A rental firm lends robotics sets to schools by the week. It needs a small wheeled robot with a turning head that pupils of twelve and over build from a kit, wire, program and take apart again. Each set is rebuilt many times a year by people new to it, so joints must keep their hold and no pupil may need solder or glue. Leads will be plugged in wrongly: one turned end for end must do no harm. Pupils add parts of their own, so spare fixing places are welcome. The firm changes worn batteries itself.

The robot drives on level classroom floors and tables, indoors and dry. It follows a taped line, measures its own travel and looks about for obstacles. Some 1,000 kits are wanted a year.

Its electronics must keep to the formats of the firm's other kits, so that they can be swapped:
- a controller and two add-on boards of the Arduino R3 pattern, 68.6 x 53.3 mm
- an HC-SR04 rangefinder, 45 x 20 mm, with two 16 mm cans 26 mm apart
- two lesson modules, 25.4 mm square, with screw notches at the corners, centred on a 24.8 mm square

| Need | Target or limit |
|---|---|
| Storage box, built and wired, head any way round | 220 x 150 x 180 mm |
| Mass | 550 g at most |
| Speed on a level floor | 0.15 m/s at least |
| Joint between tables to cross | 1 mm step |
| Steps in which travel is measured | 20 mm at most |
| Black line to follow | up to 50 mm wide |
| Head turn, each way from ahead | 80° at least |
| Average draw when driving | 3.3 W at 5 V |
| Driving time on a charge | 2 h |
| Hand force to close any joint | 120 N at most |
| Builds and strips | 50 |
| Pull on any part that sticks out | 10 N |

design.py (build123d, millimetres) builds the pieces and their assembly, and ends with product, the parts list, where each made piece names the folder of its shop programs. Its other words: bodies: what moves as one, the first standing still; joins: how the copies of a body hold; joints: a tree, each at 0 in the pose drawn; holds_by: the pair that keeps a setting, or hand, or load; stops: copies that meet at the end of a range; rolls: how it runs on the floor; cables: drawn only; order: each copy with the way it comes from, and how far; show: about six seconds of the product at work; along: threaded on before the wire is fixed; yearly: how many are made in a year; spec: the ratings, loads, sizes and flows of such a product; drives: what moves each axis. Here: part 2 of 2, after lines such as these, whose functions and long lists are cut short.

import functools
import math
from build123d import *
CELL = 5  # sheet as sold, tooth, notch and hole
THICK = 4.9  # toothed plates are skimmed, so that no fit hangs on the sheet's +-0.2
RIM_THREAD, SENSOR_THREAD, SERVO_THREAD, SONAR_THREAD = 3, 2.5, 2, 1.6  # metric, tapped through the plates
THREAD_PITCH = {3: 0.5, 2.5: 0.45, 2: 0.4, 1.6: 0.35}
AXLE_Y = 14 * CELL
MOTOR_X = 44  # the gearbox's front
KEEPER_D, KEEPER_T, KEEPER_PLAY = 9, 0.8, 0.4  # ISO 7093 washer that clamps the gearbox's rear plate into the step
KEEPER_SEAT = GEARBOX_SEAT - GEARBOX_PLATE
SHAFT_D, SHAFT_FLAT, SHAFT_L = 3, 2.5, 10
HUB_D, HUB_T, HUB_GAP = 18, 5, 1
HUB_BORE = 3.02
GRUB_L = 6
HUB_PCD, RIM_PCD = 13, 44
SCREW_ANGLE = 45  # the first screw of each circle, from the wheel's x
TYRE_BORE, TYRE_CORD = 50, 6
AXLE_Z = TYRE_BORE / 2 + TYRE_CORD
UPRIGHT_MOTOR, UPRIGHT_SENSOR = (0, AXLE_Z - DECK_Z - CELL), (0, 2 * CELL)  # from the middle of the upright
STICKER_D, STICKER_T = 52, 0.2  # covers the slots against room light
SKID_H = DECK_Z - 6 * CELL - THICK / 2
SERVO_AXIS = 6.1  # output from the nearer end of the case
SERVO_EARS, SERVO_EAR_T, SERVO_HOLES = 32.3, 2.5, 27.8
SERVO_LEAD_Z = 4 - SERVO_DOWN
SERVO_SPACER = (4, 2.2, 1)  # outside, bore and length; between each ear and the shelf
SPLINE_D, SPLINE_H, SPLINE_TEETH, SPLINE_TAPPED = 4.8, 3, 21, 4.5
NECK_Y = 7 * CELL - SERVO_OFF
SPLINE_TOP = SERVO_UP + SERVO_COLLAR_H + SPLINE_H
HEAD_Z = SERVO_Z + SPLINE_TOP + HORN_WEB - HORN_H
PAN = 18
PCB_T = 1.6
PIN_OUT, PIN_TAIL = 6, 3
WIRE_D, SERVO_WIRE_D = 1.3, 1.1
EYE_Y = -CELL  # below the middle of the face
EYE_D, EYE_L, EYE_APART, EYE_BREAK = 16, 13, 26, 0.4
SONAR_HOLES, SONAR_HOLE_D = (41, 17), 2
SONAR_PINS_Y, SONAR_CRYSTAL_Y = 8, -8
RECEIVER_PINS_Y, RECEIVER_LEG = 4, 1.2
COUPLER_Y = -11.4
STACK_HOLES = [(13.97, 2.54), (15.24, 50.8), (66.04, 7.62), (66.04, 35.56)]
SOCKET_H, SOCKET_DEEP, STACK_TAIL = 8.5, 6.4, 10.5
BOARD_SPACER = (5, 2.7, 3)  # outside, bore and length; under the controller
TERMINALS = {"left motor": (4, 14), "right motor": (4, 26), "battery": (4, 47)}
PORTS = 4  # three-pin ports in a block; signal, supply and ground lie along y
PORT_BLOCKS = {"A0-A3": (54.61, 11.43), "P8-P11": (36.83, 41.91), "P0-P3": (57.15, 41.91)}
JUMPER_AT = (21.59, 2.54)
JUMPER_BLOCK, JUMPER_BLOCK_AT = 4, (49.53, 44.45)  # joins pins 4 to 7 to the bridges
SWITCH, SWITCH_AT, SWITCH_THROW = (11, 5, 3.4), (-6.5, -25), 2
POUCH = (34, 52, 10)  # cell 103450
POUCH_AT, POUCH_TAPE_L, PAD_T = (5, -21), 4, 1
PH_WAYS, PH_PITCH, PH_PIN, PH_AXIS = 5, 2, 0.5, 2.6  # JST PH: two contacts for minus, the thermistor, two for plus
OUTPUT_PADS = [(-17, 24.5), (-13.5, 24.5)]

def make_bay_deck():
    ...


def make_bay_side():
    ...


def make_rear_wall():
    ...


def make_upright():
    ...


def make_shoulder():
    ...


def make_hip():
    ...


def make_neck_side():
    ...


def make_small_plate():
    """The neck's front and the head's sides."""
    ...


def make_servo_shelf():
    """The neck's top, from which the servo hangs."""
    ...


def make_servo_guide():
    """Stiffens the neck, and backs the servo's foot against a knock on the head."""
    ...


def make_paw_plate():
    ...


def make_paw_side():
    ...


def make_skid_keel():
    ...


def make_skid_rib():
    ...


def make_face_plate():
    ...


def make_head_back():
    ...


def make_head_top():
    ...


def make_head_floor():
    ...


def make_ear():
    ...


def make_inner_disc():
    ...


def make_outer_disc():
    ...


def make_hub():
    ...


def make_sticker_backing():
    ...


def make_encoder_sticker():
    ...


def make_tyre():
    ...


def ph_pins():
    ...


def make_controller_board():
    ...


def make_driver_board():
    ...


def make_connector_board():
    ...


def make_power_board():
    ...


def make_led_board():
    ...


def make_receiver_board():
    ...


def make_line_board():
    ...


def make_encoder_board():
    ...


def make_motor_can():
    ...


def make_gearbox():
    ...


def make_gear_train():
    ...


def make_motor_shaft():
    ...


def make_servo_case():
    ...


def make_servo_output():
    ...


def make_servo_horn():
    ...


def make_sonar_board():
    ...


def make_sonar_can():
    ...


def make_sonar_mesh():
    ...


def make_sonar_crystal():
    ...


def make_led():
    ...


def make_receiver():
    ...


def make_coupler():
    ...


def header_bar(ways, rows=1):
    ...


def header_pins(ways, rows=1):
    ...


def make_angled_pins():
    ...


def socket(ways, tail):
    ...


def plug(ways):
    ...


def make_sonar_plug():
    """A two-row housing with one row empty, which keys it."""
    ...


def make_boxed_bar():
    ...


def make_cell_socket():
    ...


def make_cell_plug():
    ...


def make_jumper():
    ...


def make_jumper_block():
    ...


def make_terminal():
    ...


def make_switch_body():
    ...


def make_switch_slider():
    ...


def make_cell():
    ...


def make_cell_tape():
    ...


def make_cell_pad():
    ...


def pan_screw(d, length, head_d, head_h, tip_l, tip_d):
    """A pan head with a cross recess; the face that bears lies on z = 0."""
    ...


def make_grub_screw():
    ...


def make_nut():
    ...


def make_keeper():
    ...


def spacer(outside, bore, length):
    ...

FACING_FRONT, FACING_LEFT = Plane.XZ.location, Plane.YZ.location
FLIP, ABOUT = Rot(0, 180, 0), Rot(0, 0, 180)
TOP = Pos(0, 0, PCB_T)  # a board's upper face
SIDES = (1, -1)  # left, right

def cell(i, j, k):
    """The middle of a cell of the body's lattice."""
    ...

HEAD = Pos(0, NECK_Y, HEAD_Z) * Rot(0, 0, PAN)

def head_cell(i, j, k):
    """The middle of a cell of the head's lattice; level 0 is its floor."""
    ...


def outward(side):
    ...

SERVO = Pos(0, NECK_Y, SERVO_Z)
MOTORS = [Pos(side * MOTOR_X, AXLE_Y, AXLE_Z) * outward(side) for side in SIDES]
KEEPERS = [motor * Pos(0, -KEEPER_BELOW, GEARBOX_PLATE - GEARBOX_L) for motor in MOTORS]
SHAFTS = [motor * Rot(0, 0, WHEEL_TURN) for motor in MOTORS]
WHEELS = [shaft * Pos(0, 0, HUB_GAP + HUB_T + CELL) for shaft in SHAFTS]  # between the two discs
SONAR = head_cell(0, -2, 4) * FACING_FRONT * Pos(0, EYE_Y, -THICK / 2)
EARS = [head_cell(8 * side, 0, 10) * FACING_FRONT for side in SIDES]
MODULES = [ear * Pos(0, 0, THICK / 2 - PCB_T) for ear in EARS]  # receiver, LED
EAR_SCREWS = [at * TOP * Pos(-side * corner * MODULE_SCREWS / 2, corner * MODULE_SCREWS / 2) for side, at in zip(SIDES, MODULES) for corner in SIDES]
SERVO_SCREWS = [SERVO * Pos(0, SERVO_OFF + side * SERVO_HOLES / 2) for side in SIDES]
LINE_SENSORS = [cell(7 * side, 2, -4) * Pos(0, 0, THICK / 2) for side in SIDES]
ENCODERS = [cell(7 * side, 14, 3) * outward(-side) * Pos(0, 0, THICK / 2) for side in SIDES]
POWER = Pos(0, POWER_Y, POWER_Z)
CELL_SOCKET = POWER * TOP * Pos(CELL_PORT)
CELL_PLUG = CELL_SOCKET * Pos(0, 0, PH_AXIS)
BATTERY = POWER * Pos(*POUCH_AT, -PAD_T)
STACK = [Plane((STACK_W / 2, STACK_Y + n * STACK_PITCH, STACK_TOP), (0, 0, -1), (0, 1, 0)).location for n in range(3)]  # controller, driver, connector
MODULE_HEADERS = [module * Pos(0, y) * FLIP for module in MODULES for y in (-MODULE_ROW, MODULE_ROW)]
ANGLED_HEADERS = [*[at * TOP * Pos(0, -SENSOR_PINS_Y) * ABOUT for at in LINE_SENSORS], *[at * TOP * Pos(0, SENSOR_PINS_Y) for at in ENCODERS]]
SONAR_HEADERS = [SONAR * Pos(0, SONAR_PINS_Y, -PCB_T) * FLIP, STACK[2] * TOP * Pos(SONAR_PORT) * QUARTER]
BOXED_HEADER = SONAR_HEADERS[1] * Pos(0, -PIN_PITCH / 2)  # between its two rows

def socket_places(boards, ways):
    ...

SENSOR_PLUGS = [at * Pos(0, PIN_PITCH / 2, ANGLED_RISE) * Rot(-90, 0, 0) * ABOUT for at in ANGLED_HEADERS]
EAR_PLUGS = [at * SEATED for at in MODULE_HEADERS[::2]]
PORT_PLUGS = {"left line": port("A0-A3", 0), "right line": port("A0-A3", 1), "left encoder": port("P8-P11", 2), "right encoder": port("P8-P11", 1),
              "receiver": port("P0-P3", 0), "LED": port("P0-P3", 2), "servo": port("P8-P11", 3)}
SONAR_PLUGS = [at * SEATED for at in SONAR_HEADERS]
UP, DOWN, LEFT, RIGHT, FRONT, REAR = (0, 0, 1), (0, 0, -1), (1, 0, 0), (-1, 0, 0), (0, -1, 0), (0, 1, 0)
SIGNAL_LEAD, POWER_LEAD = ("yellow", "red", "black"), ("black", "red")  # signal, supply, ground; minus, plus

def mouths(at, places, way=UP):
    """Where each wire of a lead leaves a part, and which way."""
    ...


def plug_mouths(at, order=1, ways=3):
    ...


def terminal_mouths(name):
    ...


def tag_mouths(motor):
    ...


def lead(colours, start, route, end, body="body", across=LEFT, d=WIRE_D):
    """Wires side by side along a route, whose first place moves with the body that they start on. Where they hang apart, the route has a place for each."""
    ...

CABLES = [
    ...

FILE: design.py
    # Head: long loops, for the whole pan
    *lead(SIGNAL_LEAD, plug_mouths(EAR_PLUGS[0], -1),
          [[(37, 74, 117), (38, 73, 118.5), (36, 71, 125)], [(44, 107, 93), (45, 106, 97.5), (45, 98, 111)], [(43, 140, 55), (43, 141, 56), (44, 129, 84)],
           [(37, 147, 43), (38, 147, 44), (42, 149, 52)], (25, 147, 32), (8, 144, 18), (-10, 152, 16), (-16, 146, 28)], plug_mouths(PORT_PLUGS["receiver"], -1), "head", UP),
    *lead(SIGNAL_LEAD, plug_mouths(EAR_PLUGS[1], -1), [(-46, 43, 117), (-45, 62, 90), (-44, 88, 75), (-38, 130, 64), (-32, 162, 42), (-22, 157, 22), (-16, 141, 23)],
          plug_mouths(PORT_PLUGS["LED"], -1), "head", RIGHT),
    *lead(("red", "yellow", "yellow", "black"), plug_mouths(SONAR_PLUGS[0], ways=4), [(-6, 53, 106), (8, 88, 120), (15, 119, 104), (12, 137, 83)], plug_mouths(SONAR_PLUGS[1], ways=4), "head"),
    # Servo, motors and supply rise inside the rear body and cross its wall
    *lead(("orange", "red", "brown"), mouths(SERVO, [(n * SERVO_WIRE_D, 1 - SERVO_AXIS, SERVO_LEAD_Z) for n in (-1, 0, 1)], FRONT),
          [[(-0.9, 20.6, 58.2), (0.3, 20.5, 58.1), (1.5, 20.6, 58.2)], [(3.4, 18.9, 63.2), (4.6, 18.9, 62.3), (5.8, 19, 61.3)], (10.8, 26, 63), (9.5, 36, 64), (6, 56, 65), (3, 68, 76), (3, 74, 94), (12, 92, 103), (12, 116, 96), (-2, 138, 72), (-12, 142, 48)],
          plug_mouths(PORT_PLUGS["servo"], -1), across=DOWN, d=SERVO_WIRE_D),
    *lead(POWER_LEAD, tag_mouths(MOTORS[0]), [(9, 70, 40), (8, 70, 70), (9, 73, 92), (16, 86, 103), (18, 101, 97)], terminal_mouths("left motor")),
    *lead(POWER_LEAD, tag_mouths(MOTORS[1]), [(-7, 72, 40), (-5, 74, 70), (-5, 74, 90), (-3, 86, 100), (0, 100, 95)], terminal_mouths("right motor"), across=RIGHT),
    *lead(POWER_LEAD, mouths(POWER * TOP, OUTPUT_PADS[::-1]), [(-14, 59.5, 40), (-10, 66, 43), (-8, 69, 54), (-9, 68, 74), (-11, 72, 92), (-17, 86, 100), (-20, 100, 95)],
          terminal_mouths("battery"), across=RIGHT),
    # The cell's own leads: round its taped end, back along its side, and up to the socket
    *lead(("black", "black", "white", "red", "red"), mouths(BATTERY, [(-6, -POUCH_TAPE_L, n * WIRE_D - 7.6) for n in range(PH_WAYS)], (-1, -0.6, 0)),
          [[(-9, 2.8, 22.4 + n * WIRE_D) for n in range(PH_WAYS)], [(n * WIRE_D - 19.5, 12, 21 + n * WIRE_D) for n in range(PH_WAYS)], (-17, 30, 22), (-17, 52, 21),
           (-11, 62, 20), (-3, 67.5, 24), (0, 68.5, 31), (0, 64.5, 36)], mouths(CELL_PLUG, [(x, 0, 0) for x in ph_pins()], REAR)),
]

if __name__ == "__main__":
    bay_deck, bay_side, upright, shoulder, hip = make_bay_deck(), make_bay_side(), make_upright(), make_shoulder(), make_hip()
    neck_side, paw_plate, paw_side = make_neck_side(), make_paw_plate(), make_paw_side()
    skid_keel, skid_rib, small_plate, ear = make_skid_keel(), make_skid_rib(), make_small_plate(), make_ear()
    inner_disc, outer_disc, hub, tyre = make_inner_disc(), make_outer_disc(), make_hub(), make_tyre()
    motor_can, gearbox, gear_train, motor_shaft = make_motor_can(), make_gearbox(), make_gear_train(), make_motor_shaft()
    line_board, encoder_board, coupler, terminal, jumper = make_line_board(), make_encoder_board(), make_coupler(), make_terminal(), make_jumper()
    sonar_can, sonar_mesh, grub_screw, nut, keeper_nut = make_sonar_can(), make_sonar_mesh(), make_grub_screw(), make_nut(), make_nut()
    keeper, sticker_backing, encoder_sticker = make_keeper(), make_sticker_backing(), make_encoder_sticker()
    board_spacer, servo_spacer = spacer(*BOARD_SPACER), spacer(*SERVO_SPACER)
    bar_3, pins_3, bar_4, pins_4, angled_pins = header_bar(3), header_pins(3), header_bar(4), header_pins(4), make_angled_pins()
    port_bar, port_pins, plug_3, plug_4 = header_bar(PORTS, 3), header_pins(PORTS, 3), plug(3), make_sonar_plug()
    sockets = {ways: socket(ways, PIN_TAIL) for ways in (6, 8, 10)}
    stackers = {ways: socket(ways, STACK_TAIL) for ways in (6, 8, 10)}
    hub_screw, rim_screw, ear_screw, keeper_screw = (pan_screw(3, length, 5.6, 2.4, 0.36, 2.3) for length in (14, 10, 8, 8))
    line_screw, encoder_screw = (pan_screw(2.5, length, 5, 2.1, 0.3, 1.9) for length in (8, 10))
    servo_screw, horn_screw = (pan_screw(2, length, 4, 1.6, 0.24, 1.5) for length in (8, 6))
    sonar_screw = pan_screw(SONAR_THREAD, 5, 3.2, 1.3, 0.19, 1.2)
    board_screw = pan_screw(2.2, 9.5, 4.2, 1.8, 1.8, 0.4)

    assembly = Compound(children=[
        *[cell(0, 6, k) * bay_deck for k in (0, -6)],  # Bay deck
        *[cell(5 * side, 8, -3) * FACING_LEFT * bay_side for side in SIDES],  # Bay side
        cell(0, 16, 1) * FACING_FRONT * make_rear_wall(),  # Rear wall-1
        *[cell(7 * side, 14, 1) * outward(side) * upright for side in SIDES],  # Upright
        *[cell(5 * side, 12, 3) * FACING_FRONT * shoulder for side in SIDES],  # Shoulder
        *[cell(6 * side, 12, -4) * FACING_FRONT * hip for side in SIDES],  # Hip
        *[cell(3 * side, 11, 3) * FACING_LEFT * neck_side for side in SIDES],  # Neck side
        cell(0, 3, 3) * FACING_FRONT * small_plate,  # Small plate-1
        cell(0, 7, 6) * make_servo_shelf(),  # Servo shelf-1
        cell(0, 7, 2) * make_servo_guide(),  # Servo guide-1
        *[cell(7 * side, 2, -4) * paw_plate for side in SIDES],  # Paw plate
        *[cell(9 * side, 1, -5) * FACING_LEFT * paw_side for side in SIDES],  # Paw side
        *[Pos(side * CELL, 3 * CELL, SKID_H) * FACING_LEFT * skid_keel for side in SIDES],  # Skid keel
        *[Pos(0, j * CELL, SKID_H) * FACING_FRONT * skid_rib for j in (2, 4)],  # Skid rib

        *[at * motor_can for at in MOTORS],  # Motor can
        *[at * gearbox for at in MOTORS],  # Gearbox
        *[at * gear_train for at in MOTORS],  # Gear train
        *[at * keeper for at in KEEPERS],  # Keeper
        *[at * Pos(0, 0, KEEPER_T) * keeper_screw for at in KEEPERS],  # Keeper screw
        *[at * Pos(0, 0, KEEPER_SEAT - THICK) * FLIP * keeper_nut for at in KEEPERS],  # Keeper nut
        *[at * motor_shaft for at in SHAFTS],  # Motor shaft
        *[at * Pos(0, 0, HUB_GAP) * hub for at in SHAFTS],  # Hub
        *[at * Pos(0, SHAFT_FLAT - SHAFT_D / 2 + GRUB_L, HUB_GAP + HUB_T / 2) * Rot(-90, 0, 0) * grub_screw for at in SHAFTS],  # Grub screw
        *[at * Pos(0, 0, -CELL / 2) * inner_disc for at in WHEELS],  # Inner disc
        *[at * Pos(0, 0, CELL / 2) * FLIP * outer_disc for at in WHEELS],  # Outer disc
        *[at * tyre for at in WHEELS],  # Tyre
        *[at * Pos(0, 0, CELL) * p * hub_screw for at in WHEELS for p in PolarLocations(HUB_PCD / 2, 4, SCREW_ANGLE)],  # Hub screw
        *[at * Pos(0, 0, CELL) * p * rim_screw for at in WHEELS for p in PolarLocations(RIM_PCD / 2, 4, SCREW_ANGLE)],  # Rim screw
        *[at * Pos(0, 0, -CELL - STICKER_T) * sticker_backing for at in WHEELS],  # Sticker backing
        *[at * Pos(0, 0, -CELL - 2 * STICKER_T) * encoder_sticker for at in WHEELS],  # Encoder sticker

        SERVO * make_servo_case(),  # Servo case-1
        *[at * Pos(0, 0, SERVO_EAR_T) * servo_spacer for at in SERVO_SCREWS],  # Servo spacer
        *[at * FLIP * servo_screw for at in SERVO_SCREWS],  # Servo screw
        SERVO * Rot(0, 0, PAN) * make_servo_output(),  # Servo output-1
        HEAD * make_servo_horn(),  # Servo horn-1
        HEAD * Pos(0, 0, THICK) * horn_screw,  # Horn screw-1
        head_cell(0, 0, 0) * FLIP * make_head_floor(),  # Head floor-1
        head_cell(0, -2, 4) * FACING_FRONT * make_face_plate(),  # Face plate-1
        head_cell(0, 2, 4) * FACING_FRONT * make_head_back(),  # Head back-1
        head_cell(0, 0, 8) * make_head_top(),  # Head top-1
        *[head_cell(6 * side, 0, 4) * FACING_LEFT * small_plate for side in SIDES],  # Small plate
        *[at * ear for at in EARS],  # Ear
        SONAR * make_sonar_board(),  # Sonar board-1
        *[SONAR * Pos(side * EYE_APART / 2, 0) * sonar_can for side in SIDES],  # Sonar can
        *[SONAR * Pos(side * EYE_APART / 2, 0, EYE_L - 2) * sonar_mesh for side in SIDES],  # Sonar mesh
        SONAR * Pos(0, SONAR_CRYSTAL_Y) * make_sonar_crystal(),  # Sonar crystal-1
        *[SONAR * Pos(0, 0, -PCB_T) * p * FLIP * sonar_screw for p in GridLocations(*SONAR_HOLES, 2, 2)],  # Sonar screw
        MODULES[0] * make_receiver_board(),  # Receiver board-1
        MODULES[0] * TOP * Pos(0, RECEIVER_PINS_Y) * make_receiver(),  # Receiver-1
        MODULES[1] * make_led_board(),  # LED board-1
        MODULES[1] * TOP * make_led(),  # LED-1
        *[at * ear_screw for at in EAR_SCREWS],  # Ear screw
        *[at * Pos(0, 0, -THICK) * FLIP * nut for at in EAR_SCREWS],  # Ear nut
        *[at * bar_3 for at in MODULE_HEADERS],  # Header bar
        *[at * pins_3 for at in MODULE_HEADERS],  # Header pins

        *[at * line_board for at in LINE_SENSORS],  # Line board
        *[at * encoder_board for at in ENCODERS],  # Encoder board
        *[at * Pos(0, COUPLER_Y) * FLIP * coupler for at in LINE_SENSORS + ENCODERS],  # Coupler
        *[at * bar_3 for at in ANGLED_HEADERS],  # Angled bar
        *[at * angled_pins for at in ANGLED_HEADERS],  # Angled pins
        *[at * TOP * line_screw for at in LINE_SENSORS],  # Line screw
        *[at * TOP * encoder_screw for at in ENCODERS],  # Encoder screw

        POWER * make_power_board(),  # Power board-1
        POWER * TOP * Pos(SWITCH_AT) * make_switch_body(),  # Switch body-1
        POWER * TOP * Pos(SWITCH_AT) * Pos(SWITCH_THROW / 2, 0) * make_switch_slider(),  # Switch slider-1
        CELL_SOCKET * make_cell_socket(),  # Cell socket-1
        CELL_PLUG * make_cell_plug(),  # Cell plug-1
        BATTERY * Pos(0, (POUCH[1] - POUCH_TAPE_L) / 2) * make_cell_pad(),  # Cell pad-1
        BATTERY * make_cell(),  # Cell-1
        BATTERY * make_cell_tape(),  # Cell tape-1

        STACK[0] * make_controller_board(),  # Controller board-1
        STACK[1] * make_driver_board(),  # Driver board-1
        STACK[2] * make_connector_board(),  # Connector board-1
        *[STACK[0] * Pos(*at, -BOARD_SPACER[2]) * board_spacer for at in STACK_HOLES],  # Board spacer
        *[STACK[0] * TOP * Pos(at) * board_screw for at in STACK_HOLES],  # Board screw
        *[at * sockets[6] for at in socket_places([0], 6)],  # Socket 6
        *[at * sockets[8] for at in socket_places([0], 8)],  # Socket 8
        *[at * sockets[10] for at in socket_places([0], 10)],  # Socket 10
        *[at * stackers[6] for at in socket_places([1, 2], 6)],  # Stacking socket 6
        *[at * stackers[8] for at in socket_places([1, 2], 8)],  # Stacking socket 8
        *[at * stackers[10] for at in socket_places([1, 2], 10)],  # Stacking socket 10
        *[STACK[1] * TOP * Pos(at) * terminal for at in TERMINALS.values()],  # Terminal
        *[at * TOP * Pos(JUMPER_AT) * jumper for at in STACK],  # Jumper
        STACK[1] * TOP * Pos(JUMPER_BLOCK_AT) * make_jumper_block(),  # Jumper block-1
        *[STACK[2] * TOP * Pos(at) * port_bar for at in PORT_BLOCKS.values()],  # Port bar
        *[STACK[2] * TOP * Pos(at) * port_pins for at in PORT_BLOCKS.values()],  # Port pins
        SONAR_HEADERS[0] * bar_4,  # Sonar header bar-1
        SONAR_HEADERS[0] * pins_4,  # Sonar header pins-1
        BOXED_HEADER * make_boxed_bar(),  # Boxed header bar-1
        BOXED_HEADER * header_pins(4, 2),  # Boxed header pins-1
        *[at * plug_3 for at in [*SENSOR_PLUGS, *EAR_PLUGS, *PORT_PLUGS.values()]],  # Plug
        *[at * plug_4 for at in SONAR_PLUGS],  # Sonar plug
    ])


def copies(name, *numbers):
    return [f"{name}-{n}" for n in numbers]


def pairs(these, those, how="press"):
    """Each of these joined to each of those."""
    return [[a, b, how] for a in these for b in those]


def matched(these, those, how="press"):
    """The first of these joined to the first of those, and so on."""
    return [[a, b, how] for a, b in zip(these, those)]


def both(name):
    return copies(name, 1, 2)


def put(names, way=None, travel=20):
    names = [names] if isinstance(names, str) else names
    return {"put": names, "from": [round(v, 5) for v in way], "travel": travel} if way else {"put": names}


def group(name, *steps):
    return {"group": name, "steps": list(steps)}


def made(name, material="PVC", finish="white plastic", **more):
    return {name: {"folder": name.lower().replace(" ", "_"), "material": material, "finish": finish, **more}}


def tapped(d, places, thick=THICK):
    """Threads through a plate."""
    return [{"male": False, "d": d, "pitch": THREAD_PITCH[d], "from": [x, y, thick / 2], "to": [x, y, -thick / 2]} for x, y in places]


def bought(what, material, finish, grams, **more):
    return {"bought": what, "material": material, "finish": finish, "grams": grams, **more}


HEAD_LEFT, HEAD_RIGHT, HEAD_FRONT, HEAD_REAR = (tuple(Vector(way).rotate(Axis.Z, PAN)) for way in (LEFT, RIGHT, FRONT, REAR))
PLATES = ["Bay deck", "Bay side", "Rear wall", "Shoulder", "Hip", "Neck side", "Small plate", "Servo guide", "Paw side", "Skid keel", "Skid rib",
          "Head floor", "Head back", "Head top", "Ear", "Outer disc"]
BOARDS = ["Controller board", "Driver board", "Connector board", "Power board", "LED board", "Receiver board", "Line board", "Encoder board"]
GEARMOTOR = "micro metal gear motor N20, 100:1 spur gearbox, 3 to 6 V; at 6 V 120 rpm, 0.1 N m and 0.36 A stalled"
HOBBY_SERVO = "hobby servo micro 9 g with two-armed horn, plastic gears, 4.8 V, 0.13 N m, 180 deg"
RANGEFINDER = "ultrasonic rangefinder module HC-SR04, 5 V 15 mA"
POUCH_CELL = "lithium pouch cell 103450, 3.7 V, 2 Ah, 4 A, with protection board and thermistor"
SLIDE_SWITCH = "slide switch, side knob, surface mount, 12 V 0.3 A"
CONTROLLER_SOCKETS = ["Socket 6-1", "Socket 8-1", "Socket 8-2", "Socket 10-1"]
DRIVER_SOCKETS = ["Stacking socket 6-1", "Stacking socket 8-1", "Stacking socket 8-2", "Stacking socket 10-1"]
CONNECTOR_SOCKETS = ["Stacking socket 6-2", "Stacking socket 8-3", "Stacking socket 8-4", "Stacking socket 10-2"]
SENSOR_BOARDS = both("Line board") + both("Encoder board")
HEAD_WALLS = ["Face plate-1", "Head back-1"]
HEAD_SIDES = copies("Small plate", 2, 3)
SONAR_PARTS = ["Sonar board-1", "Sonar crystal-1", *both("Sonar can"), *both("Sonar mesh")]


def wheel_screws(name, n):
    return copies(name, *range(4 * n - 3, 4 * n + 1))


def wheel_body(n):
    return [f"{name}-{n}" for name in ("Motor shaft", "Hub", "Grub screw", "Inner disc", "Outer disc", "Tyre", "Sticker backing", "Encoder sticker")] + wheel_screws("Hub screw", n) + wheel_screws("Rim screw", n)


def header(kind, n):
    return [f"{kind} bar-{n}", f"{kind} pins-{n}"]


def side_steps(n, out, inward):
    """Hip, shoulder, upright, motor, wheel and paw of one side."""
    grub_way = tuple(Plane(SHAFTS[n - 1]).y_dir)
    return [
        put([f"Hip-{n}", f"Shoulder-{n}"], out),
        group(f"encoder {n}", put(f"Encoder board-{n}"), put(f"Coupler-{n + 2}", out), put(header("Angled", n + 2), inward)),
        group(f"upright {n}", put(f"Upright-{n}"), put(f"@encoder {n}", inward), put(f"Encoder screw-{n}", inward), put(f"Plug-{n + 2}", UP),
              put([f"{name}-{n}" for name in ("Motor can", "Gearbox", "Gear train", "Motor shaft")], out, 40),
              {"put": [f"Keeper-{n}"], "path": [[out[0] * (KEEPER_SEAT + 0.15), 0, 0], [0, 0, -20]]},  # slid in between the gearbox's plates
              put(f"Keeper screw-{n}", out), put(f"Keeper nut-{n}", inward)),
        put(f"@upright {n}", out, 40),
        group(f"wheel {n}", put(f"Inner disc-{n}"), put(f"Tyre-{n}", out), put(f"Outer disc-{n}", out), put(wheel_screws("Rim screw", n), out),
              put(f"Hub-{n}", inward), put(wheel_screws("Hub screw", n), out), put(f"Sticker backing-{n}", inward), put(f"Encoder sticker-{n}", inward)),
        put(f"@wheel {n}", out), put(f"Grub screw-{n}", grub_way, 30),
        group(f"line sensor {n}", put(f"Line board-{n}"), put(f"Coupler-{n}", DOWN), put(header("Angled", n), UP)),
        group(f"paw {n}", put(f"Paw plate-{n}"), put(f"@line sensor {n}", UP), put(f"Line screw-{n}", UP), put(f"Paw side-{n}", out)),
        put(f"@paw {n}", out, 30), put(f"Plug-{n}", FRONT),
    ]


def ear_steps(n, board, part, out):
    return [
        group(f"module {n}", put(board), put(part, HEAD_FRONT), put(header("Header", 2 * n - 1), HEAD_REAR), put(header("Header", 2 * n), HEAD_REAR)),
        group(f"ear {n}", put(f"Ear-{n}"), put(f"@module {n}", HEAD_FRONT), put(copies("Ear screw", 2 * n - 1, 2 * n), HEAD_FRONT),
              put(copies("Ear nut", 2 * n - 1, 2 * n), HEAD_REAR), put(HEAD_SIDES[n - 1], DOWN)),
        put(f"@ear {n}", out, 30), put(f"Plug-{n + 4}", HEAD_REAR),
    ]


product = {
    "name": "Construction kit robot",
    "yearly": 1000,
    "pieces": {
        **{k: v for name in PLATES for k, v in made(name).items()},
        **made("Upright", threads=tapped(SENSOR_THREAD, [UPRIGHT_SENSOR])),
        **made("Paw plate", threads=tapped(SENSOR_THREAD, [(0, 0)])),
        **made("Servo shelf", threads=tapped(SERVO_THREAD, [(0, side * SERVO_HOLES / 2) for side in SIDES])),
        **made("Face plate", threads=tapped(SONAR_THREAD, [(p.position.X, p.position.Y + EYE_Y) for p in GridLocations(*SONAR_HOLES, 2, 2)])),
        **made("Inner disc", threads=tapped(RIM_THREAD, [(p.position.X, p.position.Y) for p in PolarLocations(RIM_PCD / 2, 4, SCREW_ANGLE)], CELL)),
        **{k: v for name in BOARDS for k, v in made(name, "FR4", "#dde3f2 plastic").items()},
        "Hub": {"folder": "hub", "material": "aluminium 6061-T6", "finish": "aluminium", "threads": [
            *[{"male": False, "d": 3, "pitch": 0.5, "from": [p.position.X, p.position.Y, HUB_T], "to": list(p.position)} for p in PolarLocations(HUB_PCD / 2, 4, SCREW_ANGLE)],
            {"male": False, "d": 3, "pitch": 0.5, "from": [0, HUB_D / 2, HUB_T / 2], "to": [0, HUB_BORE / 2, HUB_T / 2]}]},
        **made("Sticker backing", "PET"),
        **made("Encoder sticker", "PET", "black plastic"),
        "Tyre": {"bought": f"ORING {TYRE_BORE}x{TYRE_CORD}", "material": "rubber NBR", "finish": "black rubber"},
        "Motor can": bought(GEARMOTOR, "steel", "zinc steel", 6),
        "Gearbox": bought(GEARMOTOR, "brass", "brass", 2.4),
        "Gear train": bought(GEARMOTOR, "steel", "steel", 0.8),
        "Motor shaft": bought(GEARMOTOR, "steel", "steel", 0.8),
        "Servo case": bought(HOBBY_SERVO, "PC", "#16309c plastic", 8.3),
        "Servo output": bought(HOBBY_SERVO, "acetal (POM)", "white plastic", 0.3,
                               threads=[{"male": False, "d": 2, "pitch": 0.4, "from": [0, 0, SPLINE_TOP], "to": [0, 0, SPLINE_TOP - SPLINE_TAPPED]}]),
        "Servo horn": bought(HOBBY_SERVO, "PA6", "white plastic", 0.4),
        "Sonar board": bought(RANGEFINDER, "FR4", "#1d2f78 paint", 3.5),
        "Sonar can": bought(RANGEFINDER, "aluminium", "aluminium", 2),
        "Sonar mesh": bought(RANGEFINDER, "steel", "black paint", 0.1),
        "Sonar crystal": bought(RANGEFINDER, "steel", "zinc steel", 0.5),
        "Cell": bought(POUCH_CELL, "cell in aluminium foil", "aluminium", 33.6),
        "Cell tape": bought(POUCH_CELL, "polyimide tape over a board", "#c8780a plastic", 1),
        "Cell pad": bought("stretch-release adhesive strip 25 x 40 x 1, with pull tab", "foam", "white plastic", 0.2),
        "Cell socket": bought("keyed socket JST PH S5B-PH-SM4-TB, 5 poles, 2 mm pitch, side entry, 2 A a contact", "PA6", "white plastic", 0.4),
        "Cell plug": bought("keyed crimp plug JST PHR-5, 5 poles, 2 mm pitch, 2 A a contact", "PA6", "white plastic", 0.3),
        "Switch body": bought(SLIDE_SWITCH, "PA6", "#1530b0 plastic", 0.4),
        "Switch slider": bought(SLIDE_SWITCH, "PA6", "white plastic", 0.1),
        "LED": {"bought": "LED 5", "finish": "#35e08a plastic"},
        "Receiver": bought("infrared receiver TSOP38238, 38 kHz, 2.5 to 5.5 V", "epoxy", "black plastic", 0.4),
        "Coupler": bought("reflective optical sensor TCRT5000", "PC", "black plastic", 0.4),
        "Terminal": bought("terminal block, 2 poles, pcb 3.5 mm, 1 mm2, 300 V, 8 A", "PA6", "#1a3fd0 plastic", 1.3),
        **{f"Socket {n}": bought(f"pin socket 1x{n}, 2.54 mm pitch, 8.5 mm high, 3 A", "PBT-GF30", "black plastic", round(0.06 * n, 2)) for n in (6, 8, 10)},
        **{f"Stacking socket {n}": bought(f"stacking pin socket 1x{n}, 2.54 mm pitch, 10.5 mm tails, 3 A", "PBT-GF30", "black plastic", round(0.09 * n, 2)) for n in (6, 8, 10)},
        **{f"{kind} {part}": bought(f"pin header {size}, 2.54 mm pitch, {form}, 3 A", material, finish, round(grams * count, 2))
           for kind, size, count, form in (("Header", "1x3", 3, "straight"), ("Angled", "1x3", 3, "angled"), ("Sonar header", "1x4", 4, "straight"), ("Port", "3x4", 12, "straight"))
           for part, material, finish, grams in (("bar", "PBT-GF30", "black plastic", 0.02), ("pins", "brass", "gold", 0.04))},
        "Jumper": bought("pin header 1x3 with jumper cap, 2.54 mm pitch, 3 A", "PBT-GF30", "black plastic", 0.3),
        "Jumper block": bought("pin header 2x4 with four jumper caps, 2.54 mm pitch, 3 A", "PBT-GF30", "black plastic", 0.9),
        "Plug": bought("crimp plug 1x3, female, 2.54 mm pitch, 3 A", "PA6", "black plastic", 0.5),
        "Sonar plug": bought("crimp plug 2x4, female, 2.54 mm pitch, 3 A, one row left empty", "PA6", "black plastic", 0.85),
        "Boxed header bar": bought("boxed pin header 2x4, 2.54 mm pitch, straight, 3 A", "PBT-GF30", "black plastic", 1.2),
        "Boxed header pins": bought("boxed pin header 2x4, 2.54 mm pitch, straight, 3 A", "brass", "gold", 0.32),
        "Board spacer": bought("round spacer M2.5 x 3, bore 2.7, outside 5, nylon", "PA6", "white plastic", 0.048),
        "Servo spacer": bought("round spacer M2 x 1, bore 2.2, outside 4, nylon", "PA6", "white plastic", 0.01),
        # Hub and grub screws have a nylon locking patch, which the standards' names leave out
        "Hub screw": {"bought": "ISO7045 M3x14"},
        "Grub screw": {"bought": f"ISO4026 M3x{GRUB_L}"},
        "Rim screw": {"bought": "ISO7045 M3x10"},  # 1.7 diameters of thread, all that the disc has; the pinched tyre keeps them tight, at about 40 N each
        "Ear screw": {"bought": "ISO7045 M3x8"},
        "Ear nut": {"bought": "ISO4032 M3"},
        "Keeper": bought("large or penny washer ISO7093 M3, 9 x 0.8, zinc steel", "mild steel", "zinc steel", 0.35),
        "Keeper screw": {"bought": "ISO7045 M3x8"},
        "Keeper nut": {"bought": "ISO4032 M3"},
        "Sonar screw": {"bought": "ISO7045 M1.6x5"},
        "Line screw": {"bought": "ISO7045 M2.5x8"},
        "Encoder screw": {"bought": "ISO7045 M2.5x10"},
        "Servo screw": {"bought": "ISO7045 M2x8"},
        "Horn screw": {"bought": "ISO7045 M2x6"},  # reached when the ears, and then the face with the top, are pulled off
        "Board screw": {"bought": "TAPPING 2.2x9.5"},
    },
    "bodies": {
        "body": ["Bay deck-1"],
        "left wheel": wheel_body(1),
        "right wheel": wheel_body(2),
        "head": ["Servo output-1", "Servo horn-1", "Horn screw-1", "Head floor-1", "Head top-1", *HEAD_WALLS, *HEAD_SIDES, *both("Ear"), *SONAR_PARTS,
                 "Receiver board-1", "Receiver-1", "LED board-1", "LED-1", *copies("Ear screw", 1, 2, 3, 4), *copies("Ear nut", 1, 2, 3, 4), *copies("Sonar screw", 1, 2, 3, 4),
                 *[c for n in (1, 2, 3, 4) for c in header("Header", n)], *header("Sonar header", 1), "Sonar plug-1", *copies("Plug", 5, 6)],
        "slider": ["Switch slider-1"],
    },
    "joins": [
        # Teeth are pressed into holes. Wherever two plates mesh edge to edge, their fingers are pressed just as tight;
        # "press" stands for such a finger joint only where a plate has no other hold, and the others go unlisted
        # The skid's ribs, the ears and the power board are shut in by the plates round them
        *pairs(both("Bay side"), ["Bay deck-2", "Rear wall-1"]),
        *pairs(both("Skid keel"), ["Bay deck-2"]),
        *pairs([*both("Neck side"), "Small plate-1"], ["Servo guide-1", "Bay deck-1"]),
        *pairs(both("Neck side"), ["Servo shelf-1", "Rear wall-1"]),
        *[join for a, b in (("Shoulder", "Neck side"), ("Hip", "Bay side"), ("Paw plate", "Bay side"), ("Paw side", "Paw plate"), ("Upright", "Hip")) for join in matched(both(a), both(b))],
        *pairs(HEAD_WALLS, ["Head floor-1", "Head top-1"]),
        *pairs(HEAD_SIDES, ["Face plate-1"]),
        *matched(both("Sticker backing"), both("Inner disc"), "glue"), *matched(both("Encoder sticker"), both("Sticker backing"), "glue"),
        *pairs(["Cell pad-1"], ["Cell-1", "Power board-1"], "glue"), ["Cell tape-1", "Cell-1", "glue"],  # a pull on the pad's tab frees the cell, which then slides out at the front
        ["Cell socket-1", "Power board-1", "solder"],
        *matched(["Switch body-1", "LED-1", "Receiver-1"], ["Power board-1", "LED board-1", "Receiver board-1"], "solder"),
        *matched(copies("Header pins", 1, 2, 3, 4), 2 * ["Receiver board-1"] + 2 * ["LED board-1"], "solder"),
        *matched(copies("Coupler", 1, 2, 3, 4), SENSOR_BOARDS, "solder"),
        *matched(copies("Angled pins", 1, 2, 3, 4), SENSOR_BOARDS, "solder"),
        *matched(["Sonar header pins-1", "Boxed header pins-1"], ["Sonar board-1", "Connector board-1"], "solder"),
        *pairs(CONTROLLER_SOCKETS + ["Jumper-1"], ["Controller board-1"], "solder"),
        *pairs(DRIVER_SOCKETS + ["Jumper-2", "Jumper block-1"] + copies("Terminal", 1, 2, 3), ["Driver board-1"], "solder"),
        *pairs(CONNECTOR_SOCKETS + ["Jumper-3"] + copies("Port pins", 1, 2, 3), ["Connector board-1"], "solder"),
        *[[*header(kind, n + 1), "press"] for kind, count in (("Header", 4), ("Angled", 4), ("Port", 3), ("Sonar header", 1), ("Boxed header", 1)) for n in range(count)],
        # Sockets and plugs hold by their spring contacts, and pull off by hand
        *matched(DRIVER_SOCKETS, CONTROLLER_SOCKETS), *matched(CONNECTOR_SOCKETS, DRIVER_SOCKETS),
        *matched(copies("Plug", *range(1, 14)), copies("Angled pins", 1, 2, 3, 4) + copies("Header pins", 1, 3) + copies("Port pins", 1, 1, 2, 2, 3, 3, 2)),
        *matched(both("Sonar plug"), ["Sonar header pins-1", "Boxed header pins-1"]), ["Cell plug-1", "Cell socket-1", "press"],
    ],
    "joints": [
        {"name": "left wheel", "type": "hinge", "on": "body", "moves": "left wheel", "at": [MOTOR_X, AXLE_Y, AXLE_Z], "axis": LEFT},
        {"name": "right wheel", "type": "hinge", "on": "body", "moves": "right wheel", "at": [-MOTOR_X, AXLE_Y, AXLE_Z], "axis": LEFT},
        {"name": "pan", "type": "hinge", "on": "body", "moves": "head", "at": [0, NECK_Y, HEAD_Z], "axis": UP, "range": [-90 - PAN, 90 - PAN]},
        {"name": "power switch", "type": "slide", "on": "body", "moves": "slider", "at": list((POWER * TOP * Pos(SWITCH_AT) * Pos(0, 0, SWITCH[2] / 2)).position), "axis": LEFT,
         "range": [-SWITCH_THROW, 0], "holds_by": ["Switch slider-1", "Switch body-1"]},  # by its own detent
    ],
    "stops": [{"joint": "power switch", "at": end, "between": ["Switch slider-1", "Switch body-1"]} for end in (-SWITCH_THROW, 0)],
    "drives": [
        # The bridges drop 1.4 V of the 5 V, so the motors give six tenths of their figures at 6 V: 0.23 m/s over the floor
        {"joint": "left wheel", "by": ["Gearbox-1", "Motor shaft-1"], "rated": 0.025, "peak": 0.06, "speed": 430},
        {"joint": "right wheel", "by": ["Gearbox-2", "Motor shaft-2"], "rated": 0.025, "peak": 0.06, "speed": 430},
        {"joint": "pan", "by": ["Servo case-1", "Servo output-1"], "rated": 0.045, "peak": 0.13, "speed": 500},
    ],
    "rolls": {"along": FRONT, "wheels": [["left wheel", "Tyre-1"], ["right wheel", "Tyre-2"]]},
    # Rails. Cell, 3.7 V 2 Ah, 4 A, with its protection: its own leads and keyed plug to the power board, which has a 5 A fuse, and charges it at 0.5 A from USB between 0 and 45 C.
    #   Drives, 5 V, 2 A at most (3.7 A from the cell at 3 V), 1.5 A with all drives stalled, 0.65 A when driving: power board's synchronous boost converter, behind a transistor
    #     that the power switch works. Battery pair to the driver board's terminal, a transistor against swapped wires, then the bridges, and the stack's reserved pin to the servo's port.
    #     Nothing else feeds this rail, so the switch stops wheels and head with the programming lead in too.
    #   Logic, 4.7 V 0.3 A, on the stack's 5 V pin: through one diode each from the drives' rail, the controller's jack, or its USB socket with a 0.5 A resettable fuse.
    #   3.3 V 0.8 A: controller's regulator, through the stack to the ports.
    # Wheel motors, 0.22 A stalled each: the two bridges of the L298P (2 A; pins 4 and 5, 7 and 6); a pair from each motor to its terminal.
    # Servo, 0.7 A stalled: port of pin 8, on the drives' rail; its own lead.
    # Rangefinder: port of pins 12 and 13, on the logic's rail; four-wire lead.
    # Line sensors A0 and A1 (37 mA each): analogue ports, always on 3.3 V; a three-wire lead each.
    # Wheel encoders pins 9 and 10 (21 mA each), receiver pin 3, LED pin 1: digital ports, on 3.3 V as the jumper is set; these modules and pins bear its 5 V too; a three-wire lead each.
    # The kit's three-wire plugs have no key and go by colour. They carry their supply in the middle, so one that is turned round does no harm.
    #   The rangefinder's plugs have an empty second row: turned round, one meets dead pins at the port, and the slot's edge at the head's back.
    #   The port has a 200 mA resettable fuse as well.
    "cables": CABLES,
    "order": [
        put("Bay deck-2"),
        group("skid", put(both("Skid keel")), put(both("Skid rib"), UP)), put("@skid", DOWN),
        put("Bay side-2", RIGHT),
        group("power module", put("Power board-1"), put(["Switch body-1", "Switch slider-1"], UP), put("Cell socket-1", UP),
              put("Cell pad-1", DOWN), put(["Cell-1", "Cell tape-1"], DOWN)),
        put("@power module", LEFT, 60), put("Bay deck-1", UP), put("Bay side-1", LEFT),
        group("neck", put("Servo shelf-1"), put(both("Servo spacer"), DOWN), put(["Servo case-1", "Servo output-1"], DOWN), put(both("Servo screw"), DOWN),
              put("Servo guide-1", DOWN), put("Small plate-1", FRONT), put("Neck side-1", LEFT), put("Neck side-2", RIGHT)),
        put("@neck", UP),
        put("Rear wall-1", REAR),
        *side_steps(1, LEFT, RIGHT), *side_steps(2, RIGHT, LEFT),
        group("controller", put("Controller board-1"), put(CONTROLLER_SOCKETS + ["Jumper-1"], REAR)),
        put(copies("Board spacer", 1, 2, 3, 4), REAR), put("@controller", REAR), put(copies("Board screw", 1, 2, 3, 4), REAR),
        group("driver", put("Driver board-1"), put(DRIVER_SOCKETS + ["Jumper-2", "Jumper block-1"] + copies("Terminal", 1, 2, 3), REAR)), put("@driver", REAR),
        group("connector", put("Connector board-1"), put(CONNECTOR_SOCKETS + ["Jumper-3"], REAR), *[put(header("Port", n), REAR) for n in (1, 2, 3)], put(header("Boxed header", 1), REAR)),
        put("@connector", REAR),
        put("Servo horn-1", UP), put("Head floor-1", UP), put("Horn screw-1", UP),
        group("rangefinder", put(SONAR_PARTS), put(header("Sonar header", 1), HEAD_REAR)),
        group("face", put("Face plate-1"), put("@rangefinder", HEAD_REAR), put(copies("Sonar screw", 1, 2, 3, 4), HEAD_REAR), put("Sonar plug-1", HEAD_REAR), put("Head top-1", HEAD_REAR)),
        # Face, back and ears go on level, each pinched against the head's far side, so that no push passes through the servo
        put("@face", HEAD_FRONT, 30), put("Head back-1", HEAD_REAR, 10),
        *ear_steps(1, "Receiver board-1", "Receiver-1", HEAD_LEFT), *ear_steps(2, "LED board-1", "LED-1", HEAD_RIGHT),
        *[put(name, REAR) for name in [*copies("Plug", *range(7, 14)), "Sonar plug-2"]],
        {"put": ["Cell plug-1"], "path": [[0, 8, 0], [0, 0, -40]]},  # last of all, from below
    ],
    "show": [
        {"light": True, "seconds": 0.3},
        {"move": {"roll": 160, "pan": -PAN}, "seconds": 1.5},
        {"move": {"pan": 60 - PAN}, "seconds": 0.9},
        {"move": {"pan": -60 - PAN}, "seconds": 1.6},
        {"move": {"roll": 0, "pan": 0}, "seconds": 1.7},
    ],
    "spec": {"grams": 470, "volts": 5, "watts": 3.3, "run_hours": 2},
}
